# 400 W servo set: motor with brake, and amplifier

**Who needs it**
- A builder of packaging and assembly machines. It supplies one large manufacturer and renegotiates prices every year.
- Its vertical axes must follow position commands and hold their load when power fails.

**Volume and cost**
- 100,000 sets a year.
- Factory cost at most €110 a set, falling 3% a year.

**Performance**
- 400 W from 200 to 240 V AC
- 1.3 N·m rated, 3.8 N·m peak; 3,000 rpm rated, 5,000 rpm maximum
- Shaft end carries 245 N radially and 98 N axially
- Bearings last 20,000 h at rated speed
- Brake holds 1.3 N·m unpowered, with at most 1° of play; it releases at 24 V −10%
- At least 100,000 counts a turn, with the angle known at switch-on

**Must fit**
- Motor: 60 mm square flange, pilot 50 h7 × 3, four M5 bolts on a 70 mm circle
- Shaft: 14 h6 × 30, keyway 5 × 20
- Machine plate: aluminium, about 250 × 250 mm
- Amplifier: two M5 screws, 156 mm apart vertically
- The buyer's cables: 50-way half-pitch, 10-way encoder, USB mini-B, nine-way power at 5 mm pitch

**Limits**
- Motor: 170 mm behind the flange face, 55 mm above the axis
- Amplifier: 60 wide, 190 high, 175 deep over its plug; wires may use 80 mm in front of its face
- Set: 3 kg without cables

**Environment**
- 40 °C air; oil mist and splashes at the motor (IP65), a closed cabinet for the amplifier (IP20)
- Nothing in the amplifier to clean or replace within 20,000 h
- Electrical safety to IEC 61800-5-1

**Our shop**
- We make electric drives. We have no hand winders, and new tooling must pay back within a year.

---

## What the shaft and the supply demand

The shaft load sizes the bearings. Their centres lie 11.9 and 125 mm behind the flange face, and the load acts 30 mm in front of it. The front bearing therefore takes 245 × 155/113.1 = 336 N and the rear one 91 N. The shaft is weakest at the 14.5 mm relief groove at the front bearing's shoulder: 9.9 N·m / 299 mm³ = 33 MPa. Even trebled by the groove's notch, that is 100 MPa against a bending fatigue strength of about 250 MPa for C45.

Torque sizes the rotor. At 14.7 mm radius and 48 mm length, 1.3 N·m needs a shear of 1.3/(2π × 0.0147² × 0.048) = 20 kPa. That is reasonable for a closed motor without a fan.

## Where the layout is decided

| Question | Chosen | Alternative | Why it loses |
|---|---|---|---|
| Winding | One coil per tooth, on an opened stack | Needle winding in a closed stator | The gap between tooth tips is 1.8 mm, and the needle's lane would cost copper |
| Motor frame | Extrusion | Die casting | 1° of draft over 89.5 mm takes 1.6 mm a side from a 2 mm wall |
| Brake | Ahead of the rear bearing | Behind it | The code disc would hang 25 mm further from its bearing |
| Angle sensor | Optical disc | Magnet and Hall chip | Cheaper, but the brake's switched field starts 16 mm away |
| Amplifier cooling | Cast fins | Fan | A fan needs cleaning and wears out |
| Electronics | Two boards face to face | One board | The control board's 71 × 99.5 mm would add about 46 mm of depth: 202 against 175 |

## Copper, magnets and heat

Twelve slots and ten poles give short end turns. Each stator sheet is twelve segments joined by 0.5 mm hinges. The stack opens at one seam, is wound straight by machine and is rolled shut. This answers both the cost aim and the lack of hand winders.

Fifty turns of 0.53 mm wire a tooth give an estimated 0.55 N·m/A, so 2.6 A makes 1.43 N·m. At 7.8 A, saturation should leave about 4.0 N·m. At 5,000 rpm the back voltage is 0.55/√3 × 524 = 166 V between phases, below the 200 V supply. The winding's own drop comes on top, so the torque left there must be worked out.

Copper loss is 3 × 2.6² × 2.65 Ω = 54 W, and the released brake adds 8 W. The machine plate and frame offer about 0.15 m², so at 10 W/m²K they run 41 K above the air. Iron loss comes on top, and the winding runs hotter, so this needs a test.

Ten magnets are glued between ribs on the rotor and wrapped in glass tape. At 5,000 rpm each pulls outward with 22 N. The tape alone would carry that at about 4 MPa.

## Holding the stator in a 2 mm wall

The 60 mm section and a 56 mm bore leave 2 mm at each side's middle. The corner reliefs, which clear the M5 bolt heads, also leave 2 mm. There is no room for stator screws, so the frame is shrunk on, 0.06 to 0.16 mm tight. At 200 °C it grows 56 × 23e-6 × 180 = 0.23 mm and drops over the stack.

The tightest pair stretches the frame to about 0.16/56 × 70 GPa = 200 MPa, but 6063-T6 is only sure to 170 MPa, so the wall may set. That stays open: the frame must change to 6082-T6, good for 250 MPa, or the stamped sheets need narrower limits. The loosest pair keeps 0.06 − 56 × 11e-6 × 61 = 0.02 mm of grip at 81 °C.

## Bearings that keep the encoder still

The rear 6001 is fixed and the front 6202 floats under a 60 N wave washer. With the front one fixed, 60 K of warming would move the code disc by about 0.08 mm. The rear bearing's worst thrust is 98 + 60 = 158 N. With 91 N across it, the equivalent load is 0.56 × 91 + 1.6 × 158 = 304 N, and it lasts (5,100/304)³ × 10⁶/(3,000 × 60) = 26,000 h. By the same sum the front one, rated 7,800 N and loaded with 336 N, passes 60,000 h. These are fatigue lives; the grease, at 81 °C or more, may give out sooner and needs its own sum.

The glass disc has 512 lines and a 9-bit absolute track, which gives the angle at switch-on. Interpolating each line 256 times gives 131,072 counts. The reader sits 1.5 mm from the disc. Turns are not counted without power.

## A brake that fails safe

Six springs press an armature on a friction disc with 6 × 10.3 N/mm × 3.2 mm = 198 N. At 18.25 mm mean radius and a friction of 0.35 on two faces, that holds 198 × 2 × 0.35 × 0.01825 = 2.5 N·m. Friction may fall to 0.18 before 1.3 N·m is lost.

The air gap is the 8.0 mm spacer less the 4.0 disc and the 3.9 armature: 0.1 ± 0.03 mm. That is why spacers and armature are ground and the disc is faced. The disc's 21.07 mm square hole is broached to run on a 21 mm hub. Play at the hub is 2 × 0.035/8 rad = 0.5°. The fixed plate's face alone holds 1.26 N·m; beyond that the armature can turn another 0.1/22.5 rad = 0.25° between its spacers, under 0.8° in all. Clearances of 0.1 mm on the hub and 0.2 mm on the spacers would give 1.2°, so 0.07 and 0.1 mm are upper limits. The spacers are 0.2 mm loose on their screws, so a fixture holds them in vees until the screws are tight. A test must show that the warm disc and the armature still slide freely.

## Fitting the amplifier into 50 mm

The two 25 mm tall bus capacitors fill the bay ahead of the heat sink, so capacitors and fins share the same width. The boards stand 11 mm apart. The power module lies on a pedestal narrower than itself, which keeps its leads 3.2 mm from earthed metal. The forced-stop and stroke-end signals come in through optocouplers.

I allow 20 W for the module: 3 × 2.3 A × 1.7 V = 12 W of conduction, and 8 W of switching. About 0.06 m² of casting at 8 W/m²K then rises 42 K.

Braking energy goes into a 100 Ω, 10 W resistor bedded in the casting. At full duty it brings the casting's rise to 30/(0.06 × 8) = 62 K. In 40 °C air that is 102 °C, and the PC-ABS case snapped to it softens from about 90 °C. Either the fins grow beyond 0.075 m², for which 10 mm of width is left, or the resistor leaves the casting. Its leads end at the power plug, so a machine with harder cycles can connect a larger one.

## Pieces and processes at 100,000 a year

| Pieces | Material | Process | What it asks of the shape |
|---|---|---|---|
| Flange, rear housing | A380 | Die cast, turned | Draft, coring; seats turned afterwards |
| Stator frame | 6063-T6 | Extruded, bored, tapped | One constant section |
| Stator and rotor sheets | M400-50A | Stamped | 0.5 mm sheet |
| Shaft | C45 | Turned, milled, ground | Relief grooves at the ground seats |
| Balance plates | Brass C260 | Stamped | Flat |
| Brake yoke, hub | Sintered steel | Pressed, sintered; yoke then ground, milled and tapped | Straight pull |
| Armature, brake plate | DC01 | Stamped, ground | Flat faces |
| Friction disc | Phenolic lining | Pressed, faced, broached | Raised rims |
| Encoder hub | Brass C360 | Turned | Seat cut true to bore |
| Insulators, encoder holder and cover, socket base | PBT-GF30; V0 for insulators and base | Moulded | Draft, even walls |
| Heat sink | A380 | Die cast, milled | 2° fins |
| Case, buttons | PC-ABS V0 | Moulded | Slides for the case |
| Dust caps | TPE | Moulded | Stretch off the core |
| Boards | FR4 | Etched, assembled | Flat outline |

Bearings, seals, magnets, connectors and power semiconductors are bought.

## Leads, assembly and service

Three phase leads loop inside the frame, so their plug can be pulled out before the power socket is screwed down. The brake socket's pins plug straight into the yoke. Encoder leads run round the cover and up its tower. No lead turns with the shaft.

The motor is built on its shaft: rotor, closed brake, rear bearing, housing, then the wound frame. The 35 mm front bearing cannot pass the 30.4 mm stator bore, so it is pressed on afterwards with the shaft's tail on an anvil. Flange, seal and encoder follow.

In the amplifier, the power board goes onto the heat sink, then the control board with the display board on it, and the case snaps on from the front. For service, three screws free the encoder cover. The lip seal is reached from the front.

## Check against the brief

| Target | Verdict |
|---|---|
| 400 W, torque, speed | 1.43 and about 4.0 N·m estimated; torque at 5,000 rpm not shown; heat and torque to be tested |
| Shaft loads | Met: about 100 MPa with the notch, against 250 MPa |
| Bearings 20,000 h | Fatigue life met by calculation: rear about 26,000 h, front over 60,000 h; grease life open |
| Brake 1.3 N·m, 1° | Met by calculation: 2.5 N·m, and under 0.8° of play at 1.3 N·m; free sliding to be tested |
| Release at 21.6 V | To be tested; about 260 N estimated at the widest new gap, 0.13 mm, against 198 N |
| 100,000 counts, angle at switch-on | 131,072 by design; accuracy to be tested |
| Mounting faces, shaft, cable sockets | Met: pilot 49.99 × 3, bolt circle 70, shaft 13.99 × 30, keyway 5 × 20, amplifier screws 156 mm apart; all four sockets fitted |
| Motor 170 long, 55 high | Met: 150.6 and 48.4 mm |
| Amplifier 60 × 190 × 175 | Met: 50 × 168 × about 156 mm; resistor leads loop about 50 mm out, within the wiring space |
| 3 kg | Met: 2.6 kg |
| IP65, IP20 | To be tested |
| 40 °C; amplifier 20,000 h | No fan or filter; casting too hot for the case under full braking, so fins or resistor must change; capacitor life to be worked out from the maker's rated hours; temperatures to be tested |
| IEC 61800-5-1 | To be tested |
| €110, −3% a year | Not costed; the extruded frame, machine winding, sintered brake parts and snap-on case serve it |
| No hand winding | Met |
| Tooling payback | Not costed |

Weak spots: the brake's disc and armature have little clearance, so dust or swelling could make them stick. Brake wear beyond a gap of about 0.17 mm stops release; how many emergency stops that allows must be worked out. The lip seal is a wearing part. The 50-way socket's lines have no surge arrays; the control board must get them before release.

design.py (build123d, millimetres) builds the pieces and their assembly, and ends with product, the parts list, where each made piece names the folder of its shop programs. Its other words: bodies: what moves as one, the first standing still; joins: how the copies of a body hold; joints: a tree, each at 0 in the pose drawn; after: joints that move first; stops: copies that meet at the end of a range; followers: pushed along until they touch; springs: their two ends; cables: drawn only; order: each copy with the way it comes from, and how far; show: about six seconds of the product at work; stands: false if it is held, hung or bolted down; mounted: what a wall, door or bench holds; in_place: wound, tied or threaded where it sits; carries: the load of its use; yearly: how many are made in a year; spec: the ratings, loads, sizes and flows of such a product; drives: what moves each axis; tools: tool points with their payload; tolerances: datums, sizes and fits that matter, by piece. Part 1 of 4:

FILE: design.py
"""400 W AC servo set: a 60 mm brake motor with optical encoder, and its book-size amplifier."""
import functools
import math

from build123d import *


# ---------------------------------------------------------------- motor
# Motor pieces: Z runs back from the flange face along the shaft, Y is up, X is left as seen from the shaft's end.
MOTOR_AT, MOTOR_YAW = (-62.5, -13), 3.5
SIDE, LEDGE, RELIEF_R, EDGE_BREAK = 60, 19.75, 5, 0.6  # the body's square section with its relieved corners
OUT_DRAFT, IN_DRAFT, WALL_DRAFT = 1.5, 3, 1
LEAD_IN, CAST_R, MOULD_R = 0.4, 0.8, 0.6
CLEAR = {2: 2.4, 2.5: 2.9, 3: 3.4}  # clearance holes
PITCH = {2: 0.4, 2.5: 0.45, 3: 0.5, 4: 0.7}
TIE_AT = (26.7, 16.4)  # one of four tie screws, a quarter turn apart
TIE_TAP, TIE_DRILL = 8.5, 10.5

# Front flange: 60 mm servo flange, pilot 50 h7 x 3, four holes 5.8 on a 70 circle
FLANGE_T, FLANGE_R = 8, 4.5
BOLT_CIRCLE, BOLT_HOLE = 70, 5.8
PILOT_D, PILOT_H = 49.99, 3
RECESS_D, RECESS_FLOOR, PAD_FLOOR, PAD_ANGLE, PADS = 44, 1.5, -1, 40, 3
SEAL_HUB_D, SEAL_Z = 31, -2
NOTCH_W, NOTCH_DEPTH = 7.2, 3
SEAL_D, SEAL_W, SEAL_BACK_D, SEAL_GRIP = 25, 5, 20, 0.2
FRONT_BEARING = (15, 35, 11, 21.4)  # 6202: bore, outside, width, inner ring's outside
SHIM_Z, SHIM_T, SHIM_BORE = 4.5, 0.2, 25  # DIN 988; it keeps the wave washer off the aluminium
WAVE_H, WAVE_OD, WAVE_ID, WAVE_T = 1.7, 34.6, 29, 0.4
FRONT_BEARING_Z = SHIM_Z + SHIM_T + WAVE_H
FRONT_SEAT_D = FRONT_BEARING[1] + 0.02  # the outer ring slides
HUB_D, HUB_END, CORE_OUT_D, CORE_OUT_FLOOR = 42, 17.5, 50.4, 5
SPIGOT_L, SPIGOT_PLAY = 4, 0.03
CORD, GROOVE_W, GROOVE_DEPTH, GROOVE_LAND = 1, 1.5, 0.8, 1.1  # O-rings and their grooves
FACE_GROOVE_DEPTH = 0.75  # where the ring bears on a moulded face

# Stator frame
FRAME_Z0, FRAME_Z1 = 10, 99.5
FRAME_BORE, FRAME_REAR_BORE = 56, 55
FLUTES, FLUTE_R = (26, 28.1), 0.45  # fine lines along each ledge
POWER_Z = 88
LEAD_HOLE_D, BUSH_BORE, BUSH_L, BUSH_FLANGE, BUSH_GRIP, BUSH_BARB = 10, 8.8, 4.2, (11.6, 0.6), 3.1, 0.3
EARTH_AT, TAG_T = (-7.5, 93), 0.4  # X, Z of the frame's earth screw
LABEL_L, LABEL_W, LABEL_T, LABEL_R, LABEL_Z = 28, 24.5, 0.1, 1.2, 48.5

# Stator: 12 slots, twelve like coils, four to a phase in star; 0.55 N m/A and 2.65 ohm a phase when warm
SLOTS, SHEET, STACK_Z, STACK_L = 12, 0.5, 27, 48
SHEETS = round(STACK_L / SHEET)
STACK_END = STACK_Z + STACK_L
STATOR_D, STATOR_BORE, SLOT_FLOOR, TOOTH_W = 56.09, 30.4, 24.2, 4.4
STATOR_LIMITS, FRAME_BORE_LIMITS = [-0.01, 0.07], [0, 0.02]  # under and over size: within these the shrink fit stays tight in the hot frame
TOOTH_TIP = [(14.5, 2.95), (15.75, 3.3), (16.7, TOOTH_W / 2)]
HINGE_T, HINGE_SLOT, SEAM_ANGLE = 0.5, (0.6, 1.6), 285  # the links between the twelve segments, and the joint that opens
SLIT = 0.01  # a sheared cut, whose faces touch
KEY_NOTCH_R, KEY_NOTCH_W, TONGUE_T, TONGUE_L, TONGUE_PLAY = 26.4, 2.1, 0.7, 2, 0.1  # a notch behind each tooth
LINER_T, LINER_CUFF = 0.25, 2.5
COIL_R, COIL_END, COIL_CORNER = (TOOTH_TIP[-1][0] + LINER_T, SLOT_FLOOR - LINER_T), 6.3, 3.8
SADDLE_H, CHEEK_H, CHEEK_T, CHEEK_W = 3, 7.3, 1.1, (6.8, 11.6)
TURNS, WIRE_D, WIRE_AT = 50, 0.53, (21, 2.6)
BOARD_T = 1.6
RING_D, RING_BORE, RING_Z, RING_HOLE = 51, 31, STACK_END + CHEEK_H, 0.9
PHASE_PADS, PHASE_HOLE = {"U": (4.7, 16.6), "V": (0, 17.3), "W": (-4.7, 16.6)}, 1.2

# Rotor: 10 surface magnets on a stack of sheets
POLES, ROTOR_D, MAGNET_D, MAGNET_ANGLE, TAPE_T = 10, 24, 29, 29.4, 0.2
RIB_W, RIB_H = 1.2, 0.6
CORE_SEAT_D, GLUE_PLAY = 17, 0.04
SPLINE_W, SPLINE_FLOOR, TAB_PLAY = 3, 7.2, 0.1
BALANCE_D, BALANCE_T = 28, 2

# Shaft: end 14 h6 x 30 with a DIN 6885 A keyway 5 x 20 and an M4 centre hole
SHAFT_D, SHAFT_L, SHAFT_STEP = 13.99, 30, -4.5
KEY_W, KEY_L, KEY_DEPTH, KEY_Z = 5, 20, 3, -19
END_THREAD, END_TAP, END_DRILL, END_SINK = 4, 15, 18.5, 5
COLLAR_D, HUB_SEAT_D, NECK_D, TAIL_D, TAIL_END = 19.5, 16, 14, 7.98, 138
TAIL_TAP, TAIL_DRILL, TAIL_SINK = 7.5, 10, 4.4
TAIL_KEY_W, TAIL_KEY_FLOOR, DOWEL_D, HUB_DOWEL_L, HUB_DOWEL_Z = 2.05, 2.8, 2, 4, 134.5  # they key the encoder hub
JOURNAL_OVER, UNDERCUT_W, UNDERCUT_DEPTH = 0.01, 1.1, 0.25  # k5 seats with relief grooves
CLIP_GROOVE_D, CLIP_T, CLIP_LAND = 11.5, 1, 2.2  # DIN 471 12 x 1

BRAKE_D, YOKE_Z, YOKE_L, YOKE_BORE = 49.9, 106, 15, 15.5
POLE_D, COIL_DEPTH, YOKE_RECESS_D, YOKE_RECESS = (29, 40), 11.5, 22, 0.5
AIR_GAP, ARMATURE_T, ARMATURE_BORE, POST_PLAY = 0.1, 3.9, 16, 0.1  # POST_PLAY and DISC_PLAY are upper limits, which keep the brake's play under 1 degree
DISC_BAND, GROUND_BAND = 0.02, 0.005  # plus or minus, on the disc and on the ground armature and spacers, which together set the air gap
DISC_D, DISC_T, DISC_RECESS_D, DISC_RECESS, PLATE_T, PLATE_BORE = 39.5, 4, 33.5, 0.4, 1.9, 29
ARMATURE_Z = YOKE_Z - AIR_GAP - ARMATURE_T
DISC_Z = ARMATURE_Z - DISC_T
PLATE_Z = DISC_Z - PLATE_T
POST_R, POST_ANGLE, POSTS, SPACER_D, SPACER_BORE = 22.5, 60, 3, 4.5, 2.7
SPRINGS, SPRING_R, SPRING_D, SPRING_WIRE, SPRING_COILS, SPRING_FREE = 6, 11.1, 4.5, 0.8, 8, 13.3
SPRING_POCKET_D, SPRING_POCKET = 4.8, 10
SPRING_FITTED = SPRING_POCKET + AIR_GAP
BRAKE_HUB_Z, BRAKE_HUB_L, BRAKE_HUB_AF, BRAKE_HUB_R, DISC_PLAY, DISC_LEAD_IN = 93, 8.5, 21, 2.5, 0.07, 0.5
BRAKE_LEAD_Z, RECEPTACLE_D, RECEPTACLE_Y, BRAKE_PIN_D, BRAKE_PINS = 112, 4.5, (18.6, 21.6), 0.7, (-1, 1)
SPOT_FACE_W, SPOT_FACE_Y = 6, 21.2  # a flat in the yoke's rim, on which the receptacle's drill starts square

# Rear housing
HOUSING_STEP, HOUSING_END = 122, 132
EAR_CUT = [(26.4, -11.3), (33, -11.3), (33, -22), (21, -22)]  # what is cut back between two ears
CUP_D, YOKE_SEAT_D, YOKE_SEAT_L = 50.6, 50, 4
REAR_BEARING = (12, 28, 8, 17.1)  # 6001
REAR_BEARING_Z, REAR_LIP_D = YOKE_Z + YOKE_L, 23
SHOULDER_Z = REAR_BEARING_Z + 0.2  # the outer ring stands proud of its seat, so that the yoke clamps it
YOKE_SCREW_Z, YOKE_SCREW_ROOM = 124.3, 5
CLIP_Z = REAR_BEARING_Z + REAR_BEARING[2]
POCKET_R, POCKET_DEPTH, POCKET_RIB = (17.4, 25), 7.5, 5.4
COVER_RING_BORE, COVER_ANGLE, REAR_TAP, REAR_DRILL = 53, 90, 5.5, 7.5
BRAKE_SOCKET_X, BRAKE_SOCKET_Y, BRAKE_SOCKET_SCREWS, BRAKE_SOCKET_HOLE = -10, 29.4, 13, 4
BRAKE_SOCKET_W, BRAKE_SOCKET_L, BRAKE_SOCKET_T, BRAKE_SOCKET_H, BRAKE_SOCKET_TAP, BRAKE_SOCKET_PLAY = 7.6, 18, 2, 5.5, 4, 0.4

# Encoder: a mirror-coded glass disc under a reflective read head. Its code track gives the angle within the turn at switch-on, and its
# line track the fine angle. At the final test the magnets' angle and the disc's run-out are measured and stored on the board
ENC_HUB_Z, ENC_HUB_D, ENC_HUB_END, ENC_FLANGE_D, ENC_HUB_BORE = 131.5, 10.98, 140, 15, 8
CODE_Z, CODE_D, CODE_BORE, CODE_T, TRACK_R = 137, 29, 11, 1, 12
HOLDER_D, HOLDER_WALL, HOLDER_BORE, HOLDER_H, HOLDER_LUG_D, HOLDER_ANGLE = 35.6, 1.5, 18, 8.5, 5.4, 30
HOLDER_PILOT_L, HOLDER_PILOT_WALL, HOLDER_PILOT_PLAY = 1.5, 1.2, 0.1
PEG_R, PEG_ANGLES, PEG_HOLE, PEG_PLAY, PEG_BOSS = 17.5, (0, 130), 1.5, 0.06, 3
DETECTOR = (5, 5, 1)
ENC_BOARD_D, ENC_BOARD_BORE, ENC_BOARD_T, ENC_BOARD_NOTCH = 51, 13, 1.2, 9.6
ENC_BOARD_Z = HOUSING_END + HOLDER_H
ENC_PLUG_AT, ENC_PLUG, ENC_LINK = (10, 7.5), (9.7, 4.2, 4.2), "+5V GND MRR MR SHIELD"
ENC_PLUG_PINS = [(ENC_PLUG_AT[0] + 1.5 * (k - 2), ENC_PLUG_AT[1]) for k in range(5)]

# Encoder cover with its tower, and the socket on it
COVER_D, COVER_END, COVER_WALL, COVER_EDGE = 56.4, 150, 2.1, 2
WELL_D, WELL_FLOOR, TUBE_D = 5.5, 3.5, 8.4
TOWER_X, TOWER_W, TOWER_TOP, TOWER_END, TOWER_FOOT, TOWER_WALL = 14.3, 15.6, 31, 149, 12, 2.4
TOWER_SEAL, TOWER_SEAL_R = (13.1, 14.6), 2  # the middle line of the groove under the socket
ENC_SOCKET_Z, ENC_SCREW_SPAN, ENC_BOSS_D, ENC_PILOT_D, ENC_PILOT = 142.5, 9, 4.6, 1.75, 6
PLATFORM, PLATFORM_Z = (26, 22.6, 2.5), 139.3
ENC_FLOOR, ENC_SCREW_SEAT, ENC_SCREW_ROOM, LATCH_WINDOW = 3.8, 1.9, 4.5, (4, 1.4)
ENC_CAP, POWER_CAP, CAP_WALL, CAP_R, CAP_PEAK, CAP_GRIP = (20, 11.5, 5.6), (16, 11, 6.3), 1.1, 2.6, 1.6, 0.4

# Base of the power socket: X and Z (from the socket's middle) of its left half
BASE_OUTLINE = [(10.6, -15), (17.8, -3.8), (17.8, 0.6), (13, 11)]
DECK_OUTLINE = [(2.5, -14), (5.8, -8.6), (12.6, -8.6), (12.6, 9)]
HOLLOW_OUTLINE = [(2, -12), (4.5, -7), (10.6, -7), (10.6, 8)]
GASKET_T, GASKET_FITTED, GASKET_W, GASKET_ROOM = 1, 0.8, 3, 1.4
BASE_Y = SIDE / 2 + GASKET_FITTED
BASE_H, DECK_H, DECK_T = 3.8, 8.4, 1.8
BASE_SCREWS = [(7.8, -11.5), (15, -1.6)]
BASE_TAP, BASE_DRILL = 4.2, 5  # the rear pair is blind
INSERTS, INSERT_D, INSERT_L, INSERT_BOSS, INSERT_ROOM = [(9.9, -5.6), (9.9, 5.6)], 3, 3, 5, 0.6
SOCKET_WINDOW, POWER_PINS = (11.6, 5), {"PE": -4.2, "U": -1.4, "V": 1.4, "W": 4.2}  # along the socket's own X
SOCKET_FOOT, POWER_PIN_D, LEAD_PLUG, LEAD_PLUG_KEY = 2.5, 1, (11.3, 4.4, 3.2), (2.8, 1.2, 0.8)  # the key's place, width and depth

# ---------------------------------------------------------------- amplifier
# Amplifier pieces: the origin is the lower left corner of the front; X across, Y back, Z up.
AMP_W, AMP_H, AMP_D = 50, 168, 135
MID = AMP_H / 2

# Heat sink and chassis
SINK_X, SINK_BASE_X, SINK_FRONT, SINK_EDGE = 24, 20.3, 62.6, 0.4
BACK_T, BACK_ROOT_T = 3, 3.7
FIX_X, FIX_Z, FIX_D = 5.5, 6, 6  # hole and slot for M5, 156 apart
FINS, FIN_Y, FIN_PITCH, FIN_ROOT, FIN_DRAFT = 5, 123, 10, 3.1, 2
FIN_SHOULDER = [(0, 153), (11.3, 156.3), (12.3, 167.2)]  # the fins step back to clear the fixing screws
FIN_BLENDS = (8, 4.5, 5)
EJECTOR_D = 5.6
EJECTORS = [(30, 74, 138), (44, 84, 124), (30, 94, 138), (44, 84, 124), (30, 74, 138)]  # heights on each fin, from the back
INNER_FINS, INNER_FIN_X = (73, 64.3), 2.25
POCKET_Z, POCKET_Y, POCKET_FLOOR, POCKET_WALL = (44, 98), (124.4, 131.3), 3, 3
POCKET_BLEND = 3.7  # the gap between the last fin and the back plate ends round on the pocket
BACK_NOTCH_Z, BACK_NOTCH_X, BACK_NOTCH_R = (32, 41), 9, 4
LOW_ARM = (2.9, 3.2, 15.5)  # front end, lower and upper edge
EARTH_BLOCK, EARTH_X, EARTH_Z, EARTH_FLAT = (45, 9.7, 12.4), 39.5, 7.8, 5.5
EARTH_FACE, EARTH_STOCK = -0.5, 0.8  # the seat stands proud of the case, so that a ring lug lies flat on it
BOSS_D = 7.4
STANDOFF_AT, NUT_AT = [(26, 157), (68.5, 157), (68.5, 71)], (21.5, 86)  # Y, Z
BOARD_SCREWS = [(118, 157), (118, 11.5), (22, 11.5)]
HOOK_Z, HOOK_Y, HOOK_T, HOOK_TIP, HOOK_CATCH = (26, 142), 125, 4, 48.4, 128.4  # ribs that catch the case's right wall
BARB_H, BARB_W = 0.9, 8
MODULE_AT, MODULE, MODULE_SCREWS = (98, 112), (24, 38, 3.5), 33.5
PAD_X, PAD = 25.5, (18, 42)  # a pedestal narrower than the module keeps its leads 3.2 from the earthed metal
RESISTOR = (21, 5.2, 52)
CLAMP_AT, CLAMP_L, CLAMP_W, CLAMP_T = [(118, 71), (118, 38)], 17, 8, 1  # one keeps the resistor in its pocket, one grips its leads
RESISTOR_LEAD_D, GRIP_Y, GRIP_W, GRIP_DEPTH, GRIP_Z = 2, 123.2, 4.4, 1.8, (28.5, 47.5)  # the leads' groove under the lower clamp
FILM_T, FILM_Y, FILM_Z, FILM_PLAY = 0.4, (63.5, 113.5, 123), (17, 84, 151), 0.3  # it is wider under the module's power leads

# Case
WALL, CASE_DRAFT, CASE_END = 2.6, 0.55, 131.2  # wall and inside draft
STEP_X, STEP_Z, LIP_T, FRONT_BLEND = 17, 4.3, 2.2, 0.8
CUT_X, CUT_Y, SIDE_END, SIDE_DROP = 24.4, 62, 72.5, 1.5
TAB_Z, TAB_W, TAB_END, TAB_ROOT, TAB_SLIT = (19, 149), 15, 77, 67, 1.2
TAB_WINDOW = (70.6, 73.5, 10)
VENT, VENT_FIRST, VENT_PITCH, VENT_COUNT, VENT_FRONT_ROWS, VENT_REAR_COLUMNS = (2.3, 4.6), (4.7, 5.6), (3.7, 6.2), (12, 20), 9, 5
VENT_INLET_ROW = 4
WINDOW_X, WINDOW_Z, SCOOP_X, SCOOP_DEPTH = (6, 35), (143.5, 163), 42, 1
RIBS, RIB_Z, RIB_PITCH, RIB_GROOVE, RIB_DEPTH = 11, 143.3, 1.88, 1.1, 0.45
OPENINGS = [(37.4, 43.4, 130, 141.3), (31.6, 43.4, 76, 131.2), (24.3, 43.4, 65.4, 76.8), (29.5, 44.4, 12.8, 61.4), (33.5, 46.8, 2.8, 13)]
WIRE_SLOT = (28, 32.6, 24, 3.2)  # the resistor's leads leave here

# Window, buttons and display
WINDOW_Y, WINDOW_FLANGE, WINDOW_FLANGE_T, WINDOW_PLAY = 1.2, 1.6, 1.1, 0.15
BUTTONS, BUTTON_X, BUTTON_PITCH, BUTTON_Z = 4, 10.7, 6.5, 149.3
BUTTON_D, BUTTON_HOLE, BUTTON_DISH, BUTTON_DISH_DEPTH, BUTTON_COLLAR, BUTTON_COLLAR_T = 3.4, 3.7, 5.9, 0.9, 5.9, 1.05
SWITCH_W, SWITCH_H, SWITCH_BODY_H, SWITCH_PLUNGER_D, SWITCH_TRAVEL, SWITCH_LEGS = 6, 5, 3.5, 3.5, 0.25, (4.5, 8)
BUTTON_PLAY = 0.25  # free travel before it meets its switch
BUTTON_STROKE = BUTTON_PLAY + SWITCH_TRAVEL
PLUNGER_Y = WALL + WINDOW_FLANGE_T + BUTTON_COLLAR_T + BUTTON_PLAY
DISPLAY_Y = PLUNGER_Y + SWITCH_H
DISPLAY_X, DISPLAY_Z = (3.2, 41.6), (142.2, 164.8)
ARM_PLAY = 0.3  # the display board slides in past the heat sink's top arm, which backs it when a key is pressed
TOP_ARM = (DISPLAY_Y + BOARD_T + ARM_PLAY, 153, 161)  # front end, lower and upper edge
STAKE_Z, STAKE_D, STAKE_HOLE, STAKE_HEAD = (144.2, 162.5), 1.3, 1.5, (2.4, 0.6)  # four studs hold the window on the display board
DIGITS, DIGITS_AT = (26, 5.6, 8.4), (20.5, 159.4)
LINK_X, LINK_Y, LINK_Z = 39.4, 15, [146.4 + 2 * k for k in range(8)]  # right-angle header between display and control board

# Power and control board, facing each other; Y and Z of what stands on them
POWER_X, STANDOFF_L = 29.9, 11
POWER_TOP = POWER_X + BOARD_T
CONTROL_X = POWER_TOP + STANDOFF_L
POWER_OUTLINE = [(3, 13.2), (13, 13.2), (13, 7), (123.5, 7), (123.5, 162), (17.2, 162), (17.2, 63), (3, 63)]
CONTROL_Y, CONTROL_Z = (3, 74), (64.5, 164)
SCREW_HOLE, ACCESS_HOLE, FINE_HOLE, PIN_HOLE, POWER_PIN_HOLE, PIN_TAIL = 3.2, 7, 0.7, 0.8, 1.3, 1.2
SNAP_IN_BLADE, SNAP_IN_HOLE, POST_W, POST_HOLE = (0.8, 1.5), 2, 0.64, 1  # snap-in terminals, and the square posts of 2.54 headers
MODULE_ROW = 14.6
MODULE_POWER_PINS = [(MODULE_AT[0] + MODULE_ROW, MODULE_AT[1] + 5 * (k - 3)) for k in range(7)]
MODULE_SIGNAL_PINS = [(MODULE_AT[0] - MODULE_ROW, MODULE_AT[1] + z) for z in [-17.5, -13, -8.5] + [-3.5 + 2 * k for k in range(11)]]
CAPACITOR_AT, CAPACITOR_D, CAPACITOR_H, CAPACITOR_PITCH = [(42, 107.5), (42, 71)], 35, 25, 10
TRANSFORMER_AT, TRANSFORMER = (43, 137), (20, 19, 17)
TRANSFORMER_PINS = [(TRANSFORMER_AT[0] + 5 * (k - 1.5), TRANSFORMER_AT[1] + side * 7.5) for side in (-1, 1) for k in range(4)]
CHARGE_RELAY_AT, BRAKE_RELAY_AT, RELAY = (91, 70.5), (50, 24), (20.3, 10.3, 15.8)
RELAY_PINS = {"A1": (-8.89, -3.81), "A2": (-8.89, 3.81), "11": (1.27, -3.81), "12": (6.35, 3.81), "14": (8.89, -3.81)}  # coil, common, break and make contact
STACK_PINS = [(37 + 2.54 * k, 154 + 2.54 * row) for k in range(10) for row in (0, 1)]
STACK_HEADER_H = 2.5
STACK_LINK = "+5V +5V GND GND UH UL VH VL WH WL FAULT REGEN CHARGE RUN DATA GND GND GND GND GND"  # what each way carries
DISPLAY_LINK = "+5V GND DIN CLK LOAD GND KEY_A KEY_B"

# Sockets on the front
USB_Z, USB = 136.4, (3.9, 9.2, 7.7)  # USB mini-B
USB_PINS = [(11.15 - 1.75 * (k % 2), USB_Z + 0.8 * (k - 2)) for k in range(5)]
IO_X, IO_Z, IO_FLANGE, IO_SHELL, IO_POSTS, IO_LATCHES, IO_DEPTH = 37.5, 104, (10, 53), (5.6, 35.4, 6), 46.5, 40.5, 11  # half-pitch ribbon socket, 50 ways
IO_CRIMPS = (11.5, 16)
IO_PINS = [(4.9 + 1.9 * (2 * row + k % 2), IO_Z + 1.27 * (k - 12)) for row in (0, 1) for k in range(25)]
CN2_Z, CN2, CN2_PROUD = 70.7, (15.6, 17, 8.6), 5  # 10-way latching encoder socket
CN2_PINS = [(14 + 2 * row, CN2_Z + 2 * (k - 2)) for row in (0, 1) for k in range(5)]
SHELL_T, LEG_W = 0.4, 1
# the shells' legs and board locks take the plugs' force and earth the cables' shields
USB_LEGS = [(5.5, USB_Z + side * (USB[2] - SHELL_T) / 2) for side in (-1, 1)]
CN2_LEGS = [(y, CN2_Z + side * (CN2[2] - SHELL_T) / 2) for side in (-1, 1) for y in (5.5, 10.5)]
IO_LOCKS, IO_LOCK_D, IO_LOCK_HOLE, IO_LUG = [(7.75, IO_Z + side * IO_POSTS / 2) for side in (-1, 1)], 2.5, 2.8, (3, 5)
WAYS, WAY_PITCH, WAY_Z = 9, 5, 16.6  # earth, W, V, U, C, P+, L3, L2, L1 from the bottom
WAY_MID = WAY_Z + WAY_PITCH * (WAYS - 1) / 2
HEADER_X, HEADER_Y, HEADER_H = 44, (0.3, 13), 47
HEADER_PINS = [(15.5, WAY_Z + WAY_PITCH * k) for k in range(WAYS)]
PLUG_X, PLUG_PROUD, PLUG_H, PLUG_NOSE = (30, 44), 16, 45.6, (8.5, 8, 44)
SLOT_X, ENTRY_X, DISH_X = 32.4, 36.6, 40.9
LEVER_WAY, LEVER_L, LEVER_ANGLE, LEVER_SECTION, LEVER_OUT = 7, 20.5, 134, (2.6, 4.8), 3.6
FERRULE_WAYS, FERRULE_TUBE, FERRULE_COLLAR = (5, 4), (1.7, 8), (3.3, 7.5)

# Washers: outside, bore, thickness
SEALING_WASHER, SMALL_WASHER, EARTH_WASHER = (5, 2.7, 0.5), (6, 3.2, 0.5), (9, 4.3, 0.8)  # ISO 7092 M2.5 and M3, ISO 7089 M4
TOOTHED_WASHER = (5.5, 2.7, 0.4)  # DIN 6798 A, M2.5
BOARD_LOCK_WASHER, EARTH_LOCK_WASHER = (6.2, 3.1, 0.8), (7.6, 4.1, 0.9)  # DIN 127 B, M3 and M4


# ---------------------------------------------------------------- shared features
UP = (Align.CENTER, Align.CENTER, Align.MIN)
DOWN = (Align.CENTER, Align.CENTER, Align.MAX)
CUT = Mode.SUBTRACT


def polar(radius, angle):
    return radius * math.cos(math.radians(angle)), radius * math.sin(math.radians(angle))


def slope(depth, angle):
    return depth * math.tan(math.radians(angle))


def both_sides(points):
    """A left half's points and their mirror images, in order round the outline."""
    return points + [(-x, y) for x, y in reversed(points)]


def outline(points, plane=Plane.XY, radius=0):
    with BuildSketch(plane) as sketch:
        with BuildLine():
            Polyline(*points, close=True)
        make_face()
        if radius:
            fillet(sketch.vertices(), radius)
    return sketch.sketch


def turned(points, mode=Mode.ADD):
    """Revolves a section of (radius, z) points about Z."""
    revolve(outline(points, Plane.XZ), Axis.Z, mode=mode)


def block(x0, x1, y0, y1, z0, z1, mode=Mode.ADD):
    with Locations((x0, y0, z0)):
        Box(x1 - x0, y1 - y0, z1 - z0, align=Align.MIN, mode=mode)


def edges_at(part, z):
    return part.edges().filter_by_position(Axis.Z, z - 0.01, z + 0.01).filter_by(lambda edge: edge.bounding_box().size.Z < 0.01)


def facing(origin, direction):
    """A place whose Z points along direction."""
    return Plane(origin, z_dir=direction).location


def tapped(thread, depth, drilled):
    """A blind tapped hole along +Z, ending in the drill's point."""
    core = (thread - PITCH[thread]) / 2
    Cylinder(thread / 2, depth, align=UP, mode=CUT)
    Cylinder(core, drilled, align=UP, mode=CUT)
    with Locations((0, 0, drilled)):
        Cone(core, 0, slope(core, 20), align=UP, mode=CUT)


def top_plane(y, x=0, z=0):
    """A level plane on the motor at height y; its sketch coordinates are -X and Z."""
    return Plane((x, y, z), x_dir=(-1, 0, 0), z_dir=(0, 1, 0))


TIES = [(TIE_AT[0], TIE_AT[1]), (-TIE_AT[1], TIE_AT[0]), (-TIE_AT[0], -TIE_AT[1]), (TIE_AT[1], -TIE_AT[0])]
BOLTS = [polar(BOLT_CIRCLE / 2, 45 + 90 * k) for k in range(4)]
POST_AT = [polar(POST_R, POST_ANGLE + 360 / POSTS * k) for k in range(POSTS)]
COVER_AT = [polar(POST_R, COVER_ANGLE + 360 / POSTS * k) for k in range(POSTS)]
HOLDER_AT = [polar(POST_R, HOLDER_ANGLE + 360 / POSTS * k) for k in range(POSTS)]
SPRING_AT = [polar(SPRING_R, 360 / SPRINGS * k) for k in range(SPRINGS)]
WIRE_HOLES = [polar(math.hypot(*WIRE_AT), 360 / SLOTS * k + side * math.degrees(math.atan2(WIRE_AT[1], WIRE_AT[0]))) for k in range(SLOTS) for side in (-1, 1)]
PEG_AT = [polar(PEG_R, angle) for angle in PEG_ANGLES]
BRAKE_SCREW_Z = [BRAKE_LEAD_Z + side * BRAKE_SOCKET_SCREWS / 2 for side in (-1, 1)]
ENC_SCREW_X = [TOWER_X + side * ENC_SCREW_SPAN / 2 for side in (-1, 1)]
TOWER_MID = (HOUSING_END + TOWER_END) / 2 - ENC_SOCKET_Z


def motor_section(z, fluted=False, inset=0):
    """The body's square section, relieved at the corners for the mounting bolts."""
    with BuildSketch(Plane.XY.offset(z)) as section:
        Rectangle(SIDE - 2 * inset, SIDE - 2 * inset)
        with GridLocations(2 * LEDGE + SIDE / 2, 2 * LEDGE + SIDE / 2, 2, 2):
            RectangleRounded(SIDE / 2 + 2 * inset, SIDE / 2 + 2 * inset, RELIEF_R + inset, mode=CUT)
        fillet([v for v in section.vertices() if max(abs(v.X), abs(v.Y)) > SIDE / 2 - inset - 0.01], EDGE_BREAK)
        if fluted:
            with PolarLocations(0, 4):
                with Locations(*[at for along in FLUTES for at in ((along, LEDGE), (LEDGE, along))]):
                    Circle(FLUTE_R, mode=CUT)
    return section.sketch


def spigot_side(bore, face, way):
    """The outside of a spigot with its O-ring groove, from the joint face outward."""
    r = (bore - SPIGOT_PLAY) / 2
    floor = bore / 2 - GROOVE_DEPTH
    steps = [(r, 0), (r, GROOVE_LAND), (floor, GROOVE_LAND), (floor, GROOVE_LAND + GROOVE_W), (r, GROOVE_LAND + GROOVE_W), (r, SPIGOT_L - LEAD_IN), (r - LEAD_IN, SPIGOT_L)]
    return [(radius, face + way * along) for radius, along in steps]


# ---------------------------------------------------------------- motor housing
@functools.cache
def make_front_flange():
    recess_depth = RECESS_FLOOR + PILOT_H
    with BuildPart() as flange:
        with BuildSketch(Plane.XY.offset(FLANGE_T)):
            RectangleRounded(SIDE, SIDE, FLANGE_R)
        extrude(amount=-FLANGE_T, taper=OUT_DRAFT)
        extrude(motor_section(FLANGE_T), FRAME_Z0 - FLANGE_T)
        turned([(0, 0), (PILOT_D / 2, 0), (PILOT_D / 2, LEAD_IN - PILOT_H), (PILOT_D / 2 - LEAD_IN, -PILOT_H), (0, -PILOT_H)])
        turned([(0, FRAME_Z0), *spigot_side(FRAME_BORE, FRAME_Z0, 1), (HUB_D / 2, FRAME_Z0 + SPIGOT_L), (HUB_D / 2, HUB_END), (0, HUB_END)])
        # cored out between spigot and bearing hub
        lean = slope(HUB_END - CORE_OUT_FLOOR, IN_DRAFT)
        turned([(HUB_D / 2, CORE_OUT_FLOOR), (CORE_OUT_D / 2, CORE_OUT_FLOOR), (CORE_OUT_D / 2 + lean, HUB_END), (HUB_D / 2 - lean, HUB_END)], CUT)
        fillet(edges_at(flange, CORE_OUT_FLOOR), CAST_R)
        # stepped recess inside the pilot, with three raised pads
        lean = slope(recess_depth, 2 * IN_DRAFT)
        turned([(0, -PILOT_H), (RECESS_D / 2, -PILOT_H), (RECESS_D / 2 - lean, RECESS_FLOOR), (SEAL_HUB_D / 2 + lean, RECESS_FLOOR), (SEAL_HUB_D / 2, SEAL_Z), (0, SEAL_Z)], CUT)
        fillet(edges_at(flange, RECESS_FLOOR), CAST_R)
        with BuildSketch(Plane.XY.offset(RECESS_FLOOR)):
            with PolarLocations(0, PADS, 90):
                Polygon(*[polar(r, a * PAD_ANGLE / 2) for r, a in ((SEAL_HUB_D / 2, -1), (PILOT_D / 2 - 1, -1), (PILOT_D / 2 - 1, 1), (SEAL_HUB_D / 2, 1))], align=None)
        extrude(amount=PAD_FLOOR - RECESS_FLOOR, taper=2 * IN_DRAFT)
        turned([(0, SEAL_Z), *flange_seal_bore(), *reversed(flange_bearing_bore()), (0, HUB_END)], CUT)
        with Locations(*BOLTS):
            Cylinder(BOLT_HOLE / 2, FLANGE_T, align=UP, mode=CUT)
        # tie screws sit in notches that open to the edge
        with BuildSketch():
            with PolarLocations(0, 4):
                with Locations((TIE_AT[0] + NOTCH_W / 2, TIE_AT[1])):
                    SlotCenterToCenter(NOTCH_W, NOTCH_W)
        extrude(amount=NOTCH_DEPTH, taper=IN_DRAFT, mode=CUT)
        with Locations(*TIES):
            Cylinder(CLEAR[3] / 2, FRAME_Z0, align=UP, mode=CUT)
    return flange.part


def flange_seal_bore():
    return [(SEAL_D / 2 + LEAD_IN, SEAL_Z), (SEAL_D / 2, SEAL_Z + LEAD_IN), (SEAL_D / 2, SEAL_Z + SEAL_W), (SEAL_BACK_D / 2, SEAL_Z + SEAL_W)]


def flange_bearing_bore():
    return [(FRONT_SEAT_D / 2 + LEAD_IN, HUB_END), (FRONT_SEAT_D / 2, HUB_END - LEAD_IN), (FRONT_SEAT_D / 2, SHIM_Z), (SEAL_BACK_D / 2, SHIM_Z)]


def frame_bore():
    """From the front: the stator's seat, the shoulder that it stops on, and the seat of the rear spigot."""
    front, rear = FRAME_BORE / 2, FRAME_REAR_BORE / 2
    return [(front + LEAD_IN, FRAME_Z0), (front, FRAME_Z0 + LEAD_IN), (front, STACK_END), (rear, STACK_END), (rear, FRAME_Z1 - LEAD_IN), (rear + LEAD_IN, FRAME_Z1)]


@functools.cache
def make_stator_frame():
    with BuildPart() as frame:
        extrude(motor_section(FRAME_Z0, fluted=True), FRAME_Z1 - FRAME_Z0)
        turned([(0, FRAME_Z0), *frame_bore(), (0, FRAME_Z1)], CUT)
        with Locations(*[facing((x, y, z), (0, 0, way)) for x, y in TIES for z, way in ((FRAME_Z0, 1), (FRAME_Z1, -1))]):
            tapped(3, TIE_TAP, TIE_DRILL)
        # lead hole, screws of the socket base and earth screw
        with Locations(*[facing((x, SIDE / 2, POWER_Z + z), (0, -1, 0)) for x, z in both_sides(BASE_SCREWS[1:])]):
            tapped(2, BASE_TAP, BASE_DRILL)
        with BuildSketch(top_plane(SIDE / 2, z=POWER_Z)):
            Circle(LEAD_HOLE_D / 2)
            with Locations(*both_sides(BASE_SCREWS[:1])):
                Circle(2 / 2)
            with Locations((-EARTH_AT[0], EARTH_AT[1] - POWER_Z)):
                Circle(2.5 / 2)
        extrude(amount=-SIDE / 4, mode=CUT)
    return frame.part


def housing_bore():
    """From the front: room for the brake, the yoke's pilot, the bearing's seat and its lip."""
    mouth, seat = FRAME_Z1 - SPIGOT_L, REAR_BEARING[1] / 2
    pilot = REAR_BEARING_Z - YOKE_SEAT_L
    return [(CUP_D / 2 + LEAD_IN, mouth), (CUP_D / 2, mouth + LEAD_IN), (CUP_D / 2, pilot - LEAD_IN), (YOKE_SEAT_D / 2, pilot), (YOKE_SEAT_D / 2, SHOULDER_Z),
            (seat + LEAD_IN, SHOULDER_Z), (seat, SHOULDER_Z + LEAD_IN), (seat, CLIP_Z), (REAR_LIP_D / 2, CLIP_Z), (REAR_LIP_D / 2, HOUSING_END)]


@functools.cache
def housing_body():
    """The rear housing as cast outside: it tapers back to four ears, with pockets in its rear wall."""
    with BuildPart() as body:
        loft([motor_section(FRAME_Z1), motor_section(HOUSING_END, inset=slope(HOUSING_END - FRAME_Z1, WALL_DRAFT))], ruled=True)
        with BuildSketch(Plane.XY.offset(HOUSING_END)):
            with PolarLocations(0, 4):
                Polygon(*reversed(EAR_CUT), align=None)
        extrude(amount=HOUSING_STEP - HOUSING_END, taper=OUT_DRAFT, mode=CUT)
        with BuildSketch(Plane.XY.offset(HOUSING_END)) as pockets:
            Circle(POCKET_R[1])
            Circle(POCKET_R[0], mode=CUT)
            with PolarLocations(POST_R, 2 * POSTS, HOLDER_ANGLE):
                Rectangle(POST_R, POCKET_RIB, mode=CUT)
            fillet(pockets.vertices(), 2)
        extrude(amount=-POCKET_DEPTH, taper=IN_DRAFT, mode=CUT)
        fillet(edges_at(body, HOUSING_END - POCKET_DEPTH), CAST_R)
    return body.part


@functools.cache
def make_rear_housing():
    with BuildPart() as housing:
        add(housing_body())
        turned([(0, FRAME_Z1), *spigot_side(FRAME_REAR_BORE, FRAME_Z1, -1), (0, FRAME_Z1 - SPIGOT_L)])
        turned([(0, FRAME_Z1 - SPIGOT_L), *housing_bore(), (0, HOUSING_END)], CUT)
        with BuildSketch(Plane.XY.offset(HOUSING_END)):  # groove of the cover's O-ring
            Circle((COVER_RING_BORE + CORD + GROOVE_W) / 2)
            Circle((COVER_RING_BORE + CORD - GROOVE_W) / 2, mode=CUT)
        extrude(amount=-FACE_GROOVE_DEPTH, mode=CUT)
        with Locations((0, 0, HOUSING_END)):
            with Locations(*TIES):
                Cylinder(CLEAR[3] / 2, HOUSING_END - FRAME_Z1, align=DOWN, mode=CUT)
            with Locations(*POST_AT):  # the yoke's screws lie in three of the pockets
                Cylinder(YOKE_SCREW_ROOM / 2, HOUSING_END - YOKE_SCREW_Z, align=DOWN, mode=CUT)
                Cylinder(CLEAR[2.5] / 2, HOUSING_END - SHOULDER_Z, align=DOWN, mode=CUT)
        for places, thread in ((COVER_AT, 2.5), (HOLDER_AT, 2)):
            with Locations(*[facing((x, y, HOUSING_END), (0, 0, -1)) for x, y in places]):
                tapped(thread, REAR_TAP, REAR_DRILL)
        # seat of the brake socket
        with BuildSketch(top_plane(BRAKE_SOCKET_Y, BRAKE_SOCKET_X, BRAKE_LEAD_Z)):
            SlotOverall(BRAKE_SOCKET_L + BRAKE_SOCKET_PLAY, BRAKE_SOCKET_W + BRAKE_SOCKET_PLAY, rotation=90)
        extrude(amount=1, mode=CUT)
        with Locations(facing((BRAKE_SOCKET_X, BRAKE_SOCKET_Y, BRAKE_LEAD_Z), (0, -1, 0))):
            Cylinder(BRAKE_SOCKET_HOLE / 2, SIDE / 6, align=UP, mode=CUT)
        with Locations(*[facing((BRAKE_SOCKET_X, BRAKE_SOCKET_Y, z), (0, -1, 0)) for z in BRAKE_SCREW_Z]):
            tapped(2, BRAKE_SOCKET_TAP, BRAKE_SOCKET_TAP + 1)
    return housing.part


def make_rating_label():
    with BuildPart() as label:
        with BuildSketch():
            RectangleRounded(LABEL_L, LABEL_W, LABEL_R)
        extrude(amount=LABEL_T)
    return label.part


# ---------------------------------------------------------------- stator
HINGE_SLOT_R = STATOR_D / 2 - HINGE_T - HINGE_SLOT[0] / 2
SLIT_ANGLES = [SEAM_ANGLE + 360 / SLOTS * k for k in range(SLOTS)]
SLIT_END = HINGE_SLOT_R - HINGE_SLOT[0] / 2 + 0.05  # each cut runs out into a relief


@functools.cache
def stator_blank():
    """A sheet as punched, before its yoke is sheared."""
    corner = (SLOT_FLOOR, slope(SLOT_FLOOR, 180 / SLOTS))
    tooth = TOOTH_TIP + [(KEY_NOTCH_R, TOOTH_W / 2)]
    with BuildPart() as sheet:
        with BuildSketch():
            Circle(STATOR_D / 2)
            RegularPolygon(math.hypot(*corner), SLOTS, rotation=180 / SLOTS, mode=CUT)
            with PolarLocations(0, SLOTS):
                Polygon(*[(u, -v) for u, v in tooth], *reversed(tooth), align=None)
            Circle(STATOR_BORE / 2, mode=CUT)
            with PolarLocations(KEY_NOTCH_R + KEY_NOTCH_W / 2, SLOTS):
                RectangleRounded(KEY_NOTCH_W, KEY_NOTCH_W, 0.25, mode=CUT)
            with PolarLocations(HINGE_SLOT_R, SLOTS - 1, SLIT_ANGLES[1], 360 - 360 / SLOTS):
                SlotOverall(HINGE_SLOT[1], HINGE_SLOT[0], rotation=90, mode=CUT)
        extrude(amount=SHEET)
    return sheet.part


def seam_notch():
    """The seam's relief is open to the rim; the winding fixture parts the stack there."""
    with BuildSketch() as notch:
        with PolarLocations(STATOR_D / 2, 1, SEAM_ANGLE):
            RectangleRounded(2 * (HINGE_T + HINGE_SLOT[0]), HINGE_SLOT[1], 0.25)
    return notch.sketch


def make_stator_lamination():
    """Twelve segments, linked by thin hinges at the rim. The stack is opened at its seam and laid out straight, so that a flyer
    winds each tooth in layers with room all round; then it is rolled shut on a mandrel, and the frame is shrunk over it."""
    with BuildPart() as sheet:
        add(stator_blank())
        extrude(seam_notch(), SHEET, mode=CUT)
        with PolarLocations(0, SLOTS, SEAM_ANGLE):
            Box(SLIT_END, SLIT, SHEET, align=(Align.MIN, Align.CENTER, Align.MIN), mode=CUT)
    return sheet.part


def make_tooth_insulator():
    """It caps one end of a tooth: a saddle that lifts the turns over the liners' cuffs, between two cheeks, located by a tongue in the tooth's notch."""
    inner, outer = TOOTH_TIP[-1][0] - CHEEK_T / 2, SLOT_FLOOR + CHEEK_T / 2
    tongue, half = KEY_NOTCH_R + TONGUE_PLAY, KEY_NOTCH_W / 2 - TONGUE_PLAY
    with BuildPart() as cap:
        block(inner, tongue + TONGUE_T, -TOOTH_W / 2, TOOTH_W / 2, 0, SADDLE_H)
        fillet(cap.faces().sort_by(Axis.Z)[-1].edges().filter_by(Axis.X), SADDLE_H - LINER_CUFF)
        with BuildSketch():
            for radius, width in zip((inner, outer), CHEEK_W):
                with Locations((radius, 0)):
                    Rectangle(CHEEK_T, width)
        extrude(amount=CHEEK_H, taper=WALL_DRAFT)
        block(tongue, tongue + TONGUE_T, -half, half, -TONGUE_L, 0)
    return cap.part


def slot_middle(u, inset):
    """How far from a tooth's middle line its half of the slot reaches, less inset."""
    return slope(u, 180 / SLOTS) - inset / math.cos(math.pi / SLOTS)


def make_slot_liner():
    """It wraps one side of a coil and stands out of the stack at both ends; its long flap parts the neighbouring coils to their ends."""
    def half_slot(inset):
        near, far, flank = TOOTH_TIP[-1][0] + inset, SLOT_FLOOR - inset, TOOTH_W / 2 + inset
        return [(near, flank), (far, flank), (far, slot_middle(far, inset)), (near, slot_middle(near, inset))]

    outside, inside = half_slot(0), half_slot(LINER_T)
    flap = [(u, slot_middle(u, inset)) for u, inset in zip(COIL_R + COIL_R[::-1], (LINER_T, LINER_T, 0, 0))]
    with BuildPart() as liner:
        with BuildSketch():  # its two flaps are folded over each other after winding
            Polygon(*outside, align=None)
            Polygon(*inside, align=None, mode=CUT)
        extrude(amount=STACK_L / 2 + LINER_CUFF, both=True)
        extrude(outline(flap), STACK_L / 2 + COIL_END, both=True)
    return liner.part


def make_stator_coil():
    with BuildPart() as coil:
        for radius in COIL_R:
            with BuildSketch(Plane.YZ.offset(radius)):
                RectangleRounded(2 * slot_middle(radius, LINER_T), STACK_L + 2 * COIL_END, COIL_CORNER)
        loft()
        with BuildSketch(Plane.YZ):
            RectangleRounded(TOOTH_W + 2 * LINER_T, STACK_L + 2 * SADDLE_H, SADDLE_H - LINER_CUFF)
        extrude(amount=STATOR_D / 2, mode=CUT)
        with Locations(*[(WIRE_AT[0], side * WIRE_AT[1], STACK_L / 2 + COIL_END / 2) for side in (-1, 1)]):  # start and finish of the wire
            Cylinder(WIRE_D / 2, CHEEK_H - COIL_END / 2 + BOARD_T + 0.4, align=UP)
    return coil.part


def make_connection_ring():
    with BuildPart() as ring:
        with BuildSketch():
            Circle(RING_D / 2)
            Circle(RING_BORE / 2, mode=CUT)
            with Locations(*WIRE_HOLES):
                Circle(RING_HOLE / 2, mode=CUT)
            with Locations(*PHASE_PADS.values()):
                Circle(PHASE_HOLE / 2, mode=CUT)
        extrude(amount=BOARD_T)
    return ring.part


# ---------------------------------------------------------------- rotor
COLLAR_Z = (FRONT_BEARING_Z + FRONT_BEARING[2], STACK_Z - BALANCE_T)
FRONT_JOURNAL_D, REAR_JOURNAL_D = FRONT_BEARING[0] + JOURNAL_OVER, REAR_BEARING[0] + JOURNAL_OVER
SPLINE_Z = (COLLAR_Z[1] - SPLINE_W / 2, BRAKE_HUB_Z + BRAKE_HUB_L + SPLINE_W / 2)
# grooves as (start, floor diameter): reliefs at four shoulders, and the circlip's
SHAFT_GROOVES = [(COLLAR_Z[0] - UNDERCUT_W, FRONT_BEARING[0] - 2 * UNDERCUT_DEPTH), (COLLAR_Z[1], CORE_SEAT_D - 2 * UNDERCUT_DEPTH), (BRAKE_HUB_Z, HUB_SEAT_D - 2 * UNDERCUT_DEPTH),
                 (REAR_BEARING_Z, REAR_BEARING[0] - 2 * UNDERCUT_DEPTH), (CLIP_Z, CLIP_GROOVE_D)]


def shaft_front():
    """From the drive end to the collar."""
    r = SHAFT_D / 2
    return [(r - LEAD_IN, -SHAFT_L), (r, LEAD_IN - SHAFT_L), (r, SHAFT_STEP), (FRONT_JOURNAL_D / 2, SHAFT_STEP + 1), (FRONT_JOURNAL_D / 2, COLLAR_Z[0]), (COLLAR_D / 2, COLLAR_Z[0]), (COLLAR_D / 2, COLLAR_Z[1])]


def shaft_rear():
    """From the encoder end to the collar: each step begins with a lead-in."""
    steps = [(TAIL_D, TAIL_END, CLIP_Z + CLIP_LAND), (REAR_JOURNAL_D, CLIP_Z + CLIP_LAND, REAR_BEARING_Z), (NECK_D, REAR_BEARING_Z, BRAKE_HUB_Z + BRAKE_HUB_L),
             (HUB_SEAT_D, BRAKE_HUB_Z + BRAKE_HUB_L, BRAKE_HUB_Z), (CORE_SEAT_D, BRAKE_HUB_Z, COLLAR_Z[1])]
    edge = LEAD_IN * 0.75
    return [point for d, start, end in steps for point in ((d / 2 - edge, start), (d / 2, start - edge), (d / 2, end))]


@functools.cache
def make_shaft():
    with BuildPart() as shaft:
        turned([(0, -SHAFT_L), *shaft_front(), *reversed(shaft_rear()), (0, TAIL_END)])
        for start, floor in SHAFT_GROOVES:
            turned([(floor / 2, start), (COLLAR_D, start), (COLLAR_D, start + UNDERCUT_W), (floor / 2, start + UNDERCUT_W)], CUT)
        with BuildSketch(top_plane(SHAFT_D / 2 - KEY_DEPTH, z=KEY_Z)):
            SlotOverall(KEY_L, KEY_W, rotation=90)
        with BuildSketch(top_plane(SPLINE_FLOOR, z=sum(SPLINE_Z) / 2)):  # it drives the rotor sheets and the brake hub
            SlotOverall(SPLINE_Z[1] - SPLINE_Z[0] + SPLINE_W, SPLINE_W, rotation=90)
        with BuildSketch(top_plane(TAIL_KEY_FLOOR, z=TAIL_END)):  # open at the end, for the encoder hub's dowel
            SlotCenterToCenter(2 * (TAIL_END - HUB_DOWEL_Z + LEAD_IN), TAIL_KEY_W, rotation=90)
        extrude(amount=KEY_W, mode=CUT)
        for z, way, thread, tap, drill, sink in ((-SHAFT_L, 1, END_THREAD, END_TAP, END_DRILL, END_SINK), (TAIL_END, -1, 3, TAIL_TAP, TAIL_DRILL, TAIL_SINK)):
            with Locations(facing((0, 0, z), (0, 0, way))):
                tapped(thread, tap, drill)
                Cone(sink / 2, 0, slope(sink / 2, 60), align=UP, mode=CUT)  # 60 degree centre
    return shaft.part


def keyed_bore(seat):
    """A bore that is bonded on its seat, with a tab that runs in the shaft's long keyway."""
    with BuildSketch() as bore:
        Circle((seat + GLUE_PLAY) / 2)
        with Locations((0, SPLINE_FLOOR + TAB_PLAY)):
            Rectangle(SPLINE_W - TAB_PLAY, SPLINE_W, align=(Align.CENTER, Align.MIN), mode=CUT)
    return bore.sketch


def make_rotor_lamination():
    with BuildPart() as sheet:
        with BuildSketch():
            Circle(ROTOR_D / 2)
            with PolarLocations(ROTOR_D / 2, POLES, 180 / POLES):  # ribs that place the magnets
                Rectangle(2 * RIB_H, RIB_W)
            add(keyed_bore(CORE_SEAT_D), mode=CUT)
        extrude(amount=SHEET)
    return sheet.part


def make_balance_plate():
    with BuildPart() as plate:
        with BuildSketch():
            Circle(BALANCE_D / 2)
            add(keyed_bore(CORE_SEAT_D), mode=CUT)
        extrude(amount=BALANCE_T)
    return plate.part

def make_magnet():
    with BuildPart() as magnet:
        with BuildSketch():
            Circle(MAGNET_D / 2)
            Circle((ROTOR_D + GLUE_PLAY) / 2, mode=CUT)
            Polygon((0, 0), polar(MAGNET_D, -MAGNET_ANGLE / 2), polar(MAGNET_D, MAGNET_ANGLE / 2), align=None, mode=Mode.INTERSECT)
        extrude(amount=STACK_L)
    return magnet.part


def tube(outside, bore, length):
    with BuildPart() as part:
        Cylinder(outside / 2, length, align=UP)
        Cylinder(bore / 2, length, align=UP, mode=CUT)
    return part.part


def make_glass_tape():
    return tube(MAGNET_D + 2 * TAPE_T, MAGNET_D, STACK_L)


def inner_ring(bearing):
    bore, _, width, split = bearing
    with BuildPart() as ring:
        add(tube(split, bore, width))
        with Locations((0, 0, width / 2)):
            Torus(split / 2 + width / 8, width / 4 + 0.02, mode=CUT)  # raceway
    return ring.part


def outer_ring(bearing):
    _, outside, width, split = bearing
    with BuildPart() as ring:
        Cylinder(outside / 2, width, align=UP)
        chamfer(ring.edges().filter_by(GeomType.CIRCLE), 0.3)
        Cylinder(split / 2 + 0.25, width, align=UP, mode=CUT)
        with Locations((0, 0, width / 2)):
            Torus(split / 2 + width / 8, width / 4)  # the row of balls
    return ring.part


def make_front_inner_ring():
    return inner_ring(FRONT_BEARING)


def make_front_outer_ring():
    return outer_ring(FRONT_BEARING)


def make_rear_inner_ring():
    return inner_ring(REAR_BEARING)


def make_rear_outer_ring():
    return outer_ring(REAR_BEARING)


def make_bearing_shim():
    return tube(FRONT_BEARING[1], SHIM_BORE, SHIM_T)


def make_wave_washer():
    wave = (WAVE_H - WAVE_T) / 2
    rims = [Edge.make_spline([(*polar(d / 2, a), wave + wave * math.cos(math.radians(3 * a))) for a in range(0, 360, 10)], periodic=True) for d in (WAVE_ID, WAVE_OD)]
    with BuildPart() as washer:
        extrude(Face.make_surface_from_curves(*rims), WAVE_T, dir=(0, 0, 1))
    return washer.part


def make_circlip():
    inner, lug, gap = CLIP_GROOVE_D / 2, 3.3, 3.3
    with BuildPart() as clip:
        with BuildSketch():
            with Locations((0, 0.35)):
                Circle(inner + 1.45)
            with Locations((-gap, -0.6 * inner), (gap, -0.6 * inner)):
                Rectangle(lug, inner + lug, align=(Align.CENTER, Align.MAX))
            Circle(inner + lug, mode=Mode.INTERSECT)
            Circle(inner, mode=CUT)
            Rectangle(gap, 2 * (inner + lug), align=(Align.CENTER, Align.MAX), mode=CUT)
            with Locations((-gap, -6.6), (gap, -6.6)):
                Circle(0.85, mode=CUT)
        extrude(amount=CLIP_T)
    return clip.part


def make_oil_seal():
    r, rim = FRONT_BEARING[0] / 2, (SEAL_D + SEAL_GRIP) / 2
    with BuildPart() as seal:
        turned([(r + 0.3, 0.3), (r + 1.4, 0), (r + 2, 0), (r + 2.2, 0.4), (rim - 1.6, 0.4), (rim - 1.4, 0), (rim - 0.3, 0), (rim, 0.4), (rim, SEAL_W - 0.5), (rim - 0.4, SEAL_W),
                (rim - 1.3, SEAL_W), (rim - 1.4, 1.6), (r + 1.7, 1.6), (r + 1.9, SEAL_W - 0.4), (r + 1, SEAL_W - 0.4), (r, SEAL_W - 1.4), (r + 0.8, 1.4)])
    return seal.part


def o_ring(bore):
    with BuildPart() as ring:
        Torus((bore + CORD) / 2, CORD / 2)
    return ring.part


def make_front_o_ring():
    return o_ring(FRAME_BORE - 2 * CORD + 0.2)


def make_rear_o_ring():
    return o_ring(FRAME_REAR_BORE - 2 * CORD + 0.2)


def make_cover_o_ring():
    return o_ring(COVER_RING_BORE)


def make_socket_o_ring():
    return o_ring(BRAKE_SOCKET_HOLE)


def tower_seal_band(width):
    with BuildSketch() as band:
        for grow, mode in ((width, Mode.ADD), (-width, CUT)):
            RectangleRounded(TOWER_SEAL[0] + grow, TOWER_SEAL[1] + grow, TOWER_SEAL_R + grow / 2, mode=mode)
    return band.sketch


def make_tower_o_ring():
    """It takes the shape of its groove."""
    with BuildPart() as ring:
        extrude(tower_seal_band(CORD), CORD / 2, both=True)
        fillet(ring.edges().filter_by(Plane.XY), 0.49 * CORD)
    return ring.part


# ---------------------------------------------------------------- brake
RECEPTACLE_FLOOR = math.sqrt((POLE_D[1] / 2) ** 2 - (abs(BRAKE_SOCKET_X) + RECEPTACLE_D / 2) ** 2) - 0.5  # its hole opens into the coil's groove


@functools.cache
def yoke_blank():
    """The yoke as pressed: inner and outer pole round the coil's groove. The recess behind clears the bearing's inner ring."""
    r, bore, (inner, outer) = BRAKE_D / 2, YOKE_BORE / 2, (d / 2 for d in POLE_D)
    with BuildPart() as yoke:
        turned([(bore, 0), (inner, 0), (inner, COIL_DEPTH), (outer, COIL_DEPTH), (outer, 0), (r, 0), (r, YOKE_L - LEAD_IN), (r - 0.2, YOKE_L - LEAD_IN), (r - 0.2 - LEAD_IN, YOKE_L),
                (YOKE_RECESS_D / 2 + YOKE_RECESS, YOKE_L), (YOKE_RECESS_D / 2, YOKE_L - YOKE_RECESS), (bore, YOKE_L - YOKE_RECESS)])
    return yoke.part


def make_brake_yoke():
    with BuildPart() as yoke:
        add(yoke_blank())
        with Locations(*POST_AT):  # tapped through: the brake's own screws from the front, the housing's from behind
            Cylinder(2.5 / 2, YOKE_L, align=UP, mode=CUT)
        with Locations(*SPRING_AT):
            Cylinder(SPRING_POCKET_D / 2, SPRING_POCKET, align=UP, mode=CUT)
        with BuildSketch(top_plane(SPOT_FACE_Y, BRAKE_SOCKET_X - SPOT_FACE_W / 2, BRAKE_LEAD_Z - YOKE_Z)):  # it runs out on the low side
            SlotCenterToCenter(SPOT_FACE_W, SPOT_FACE_W)
        extrude(amount=BRAKE_D / 2 - SPOT_FACE_Y, mode=CUT)
        with Locations(facing((BRAKE_SOCKET_X, RECEPTACLE_FLOOR, BRAKE_LEAD_Z - YOKE_Z), (0, 1, 0))):
            Cylinder(RECEPTACLE_D / 2, BRAKE_D / 4, align=UP, mode=CUT)
    return yoke.part


def make_brake_coil():
    return tube(POLE_D[1] - 0.3, POLE_D[0] + 0.3, COIL_DEPTH - 0.5)


def make_brake_receptacle():
    """It takes the coil's two ends and is potted with the coil, inside the yoke's outline; the brake socket's pins plug into it."""
    high = RECEPTACLE_Y[1] - RECEPTACLE_Y[0]
    with BuildPart() as receptacle:
        Cylinder((RECEPTACLE_D - GLUE_PLAY) / 2, high, align=UP)
        with Locations(*[(0, y, high) for y in BRAKE_PINS]):
            Cylinder(BRAKE_PIN_D / 2, high - 0.3, align=DOWN, mode=CUT)
            Cone(BRAKE_PIN_D / 2, BRAKE_PIN_D / 2 + LEAD_IN, LEAD_IN, align=DOWN, mode=CUT)
    return receptacle.part


def notched_disc(bore, notch, thickness):
    """A brake plate, ground on both faces, whose three notches take the posts."""
    with BuildPart() as disc:
        with BuildSketch() as face:
            Circle(BRAKE_D / 2)
            with PolarLocations(POST_R + notch - POST_PLAY, POSTS, POST_ANGLE):
                SlotCenterToCenter(2 * notch, notch, mode=CUT)
            fillet([v for v in face.vertices() if math.hypot(v.X, v.Y) > BRAKE_D / 2 - 0.01 and min(math.dist((v.X, v.Y), at) for at in POST_AT) < notch], 0.8)
            Circle(bore / 2, mode=CUT)
        extrude(amount=thickness)
    return disc.part


def make_armature():
    return notched_disc(ARMATURE_BORE, SPACER_D + POST_PLAY, ARMATURE_T)
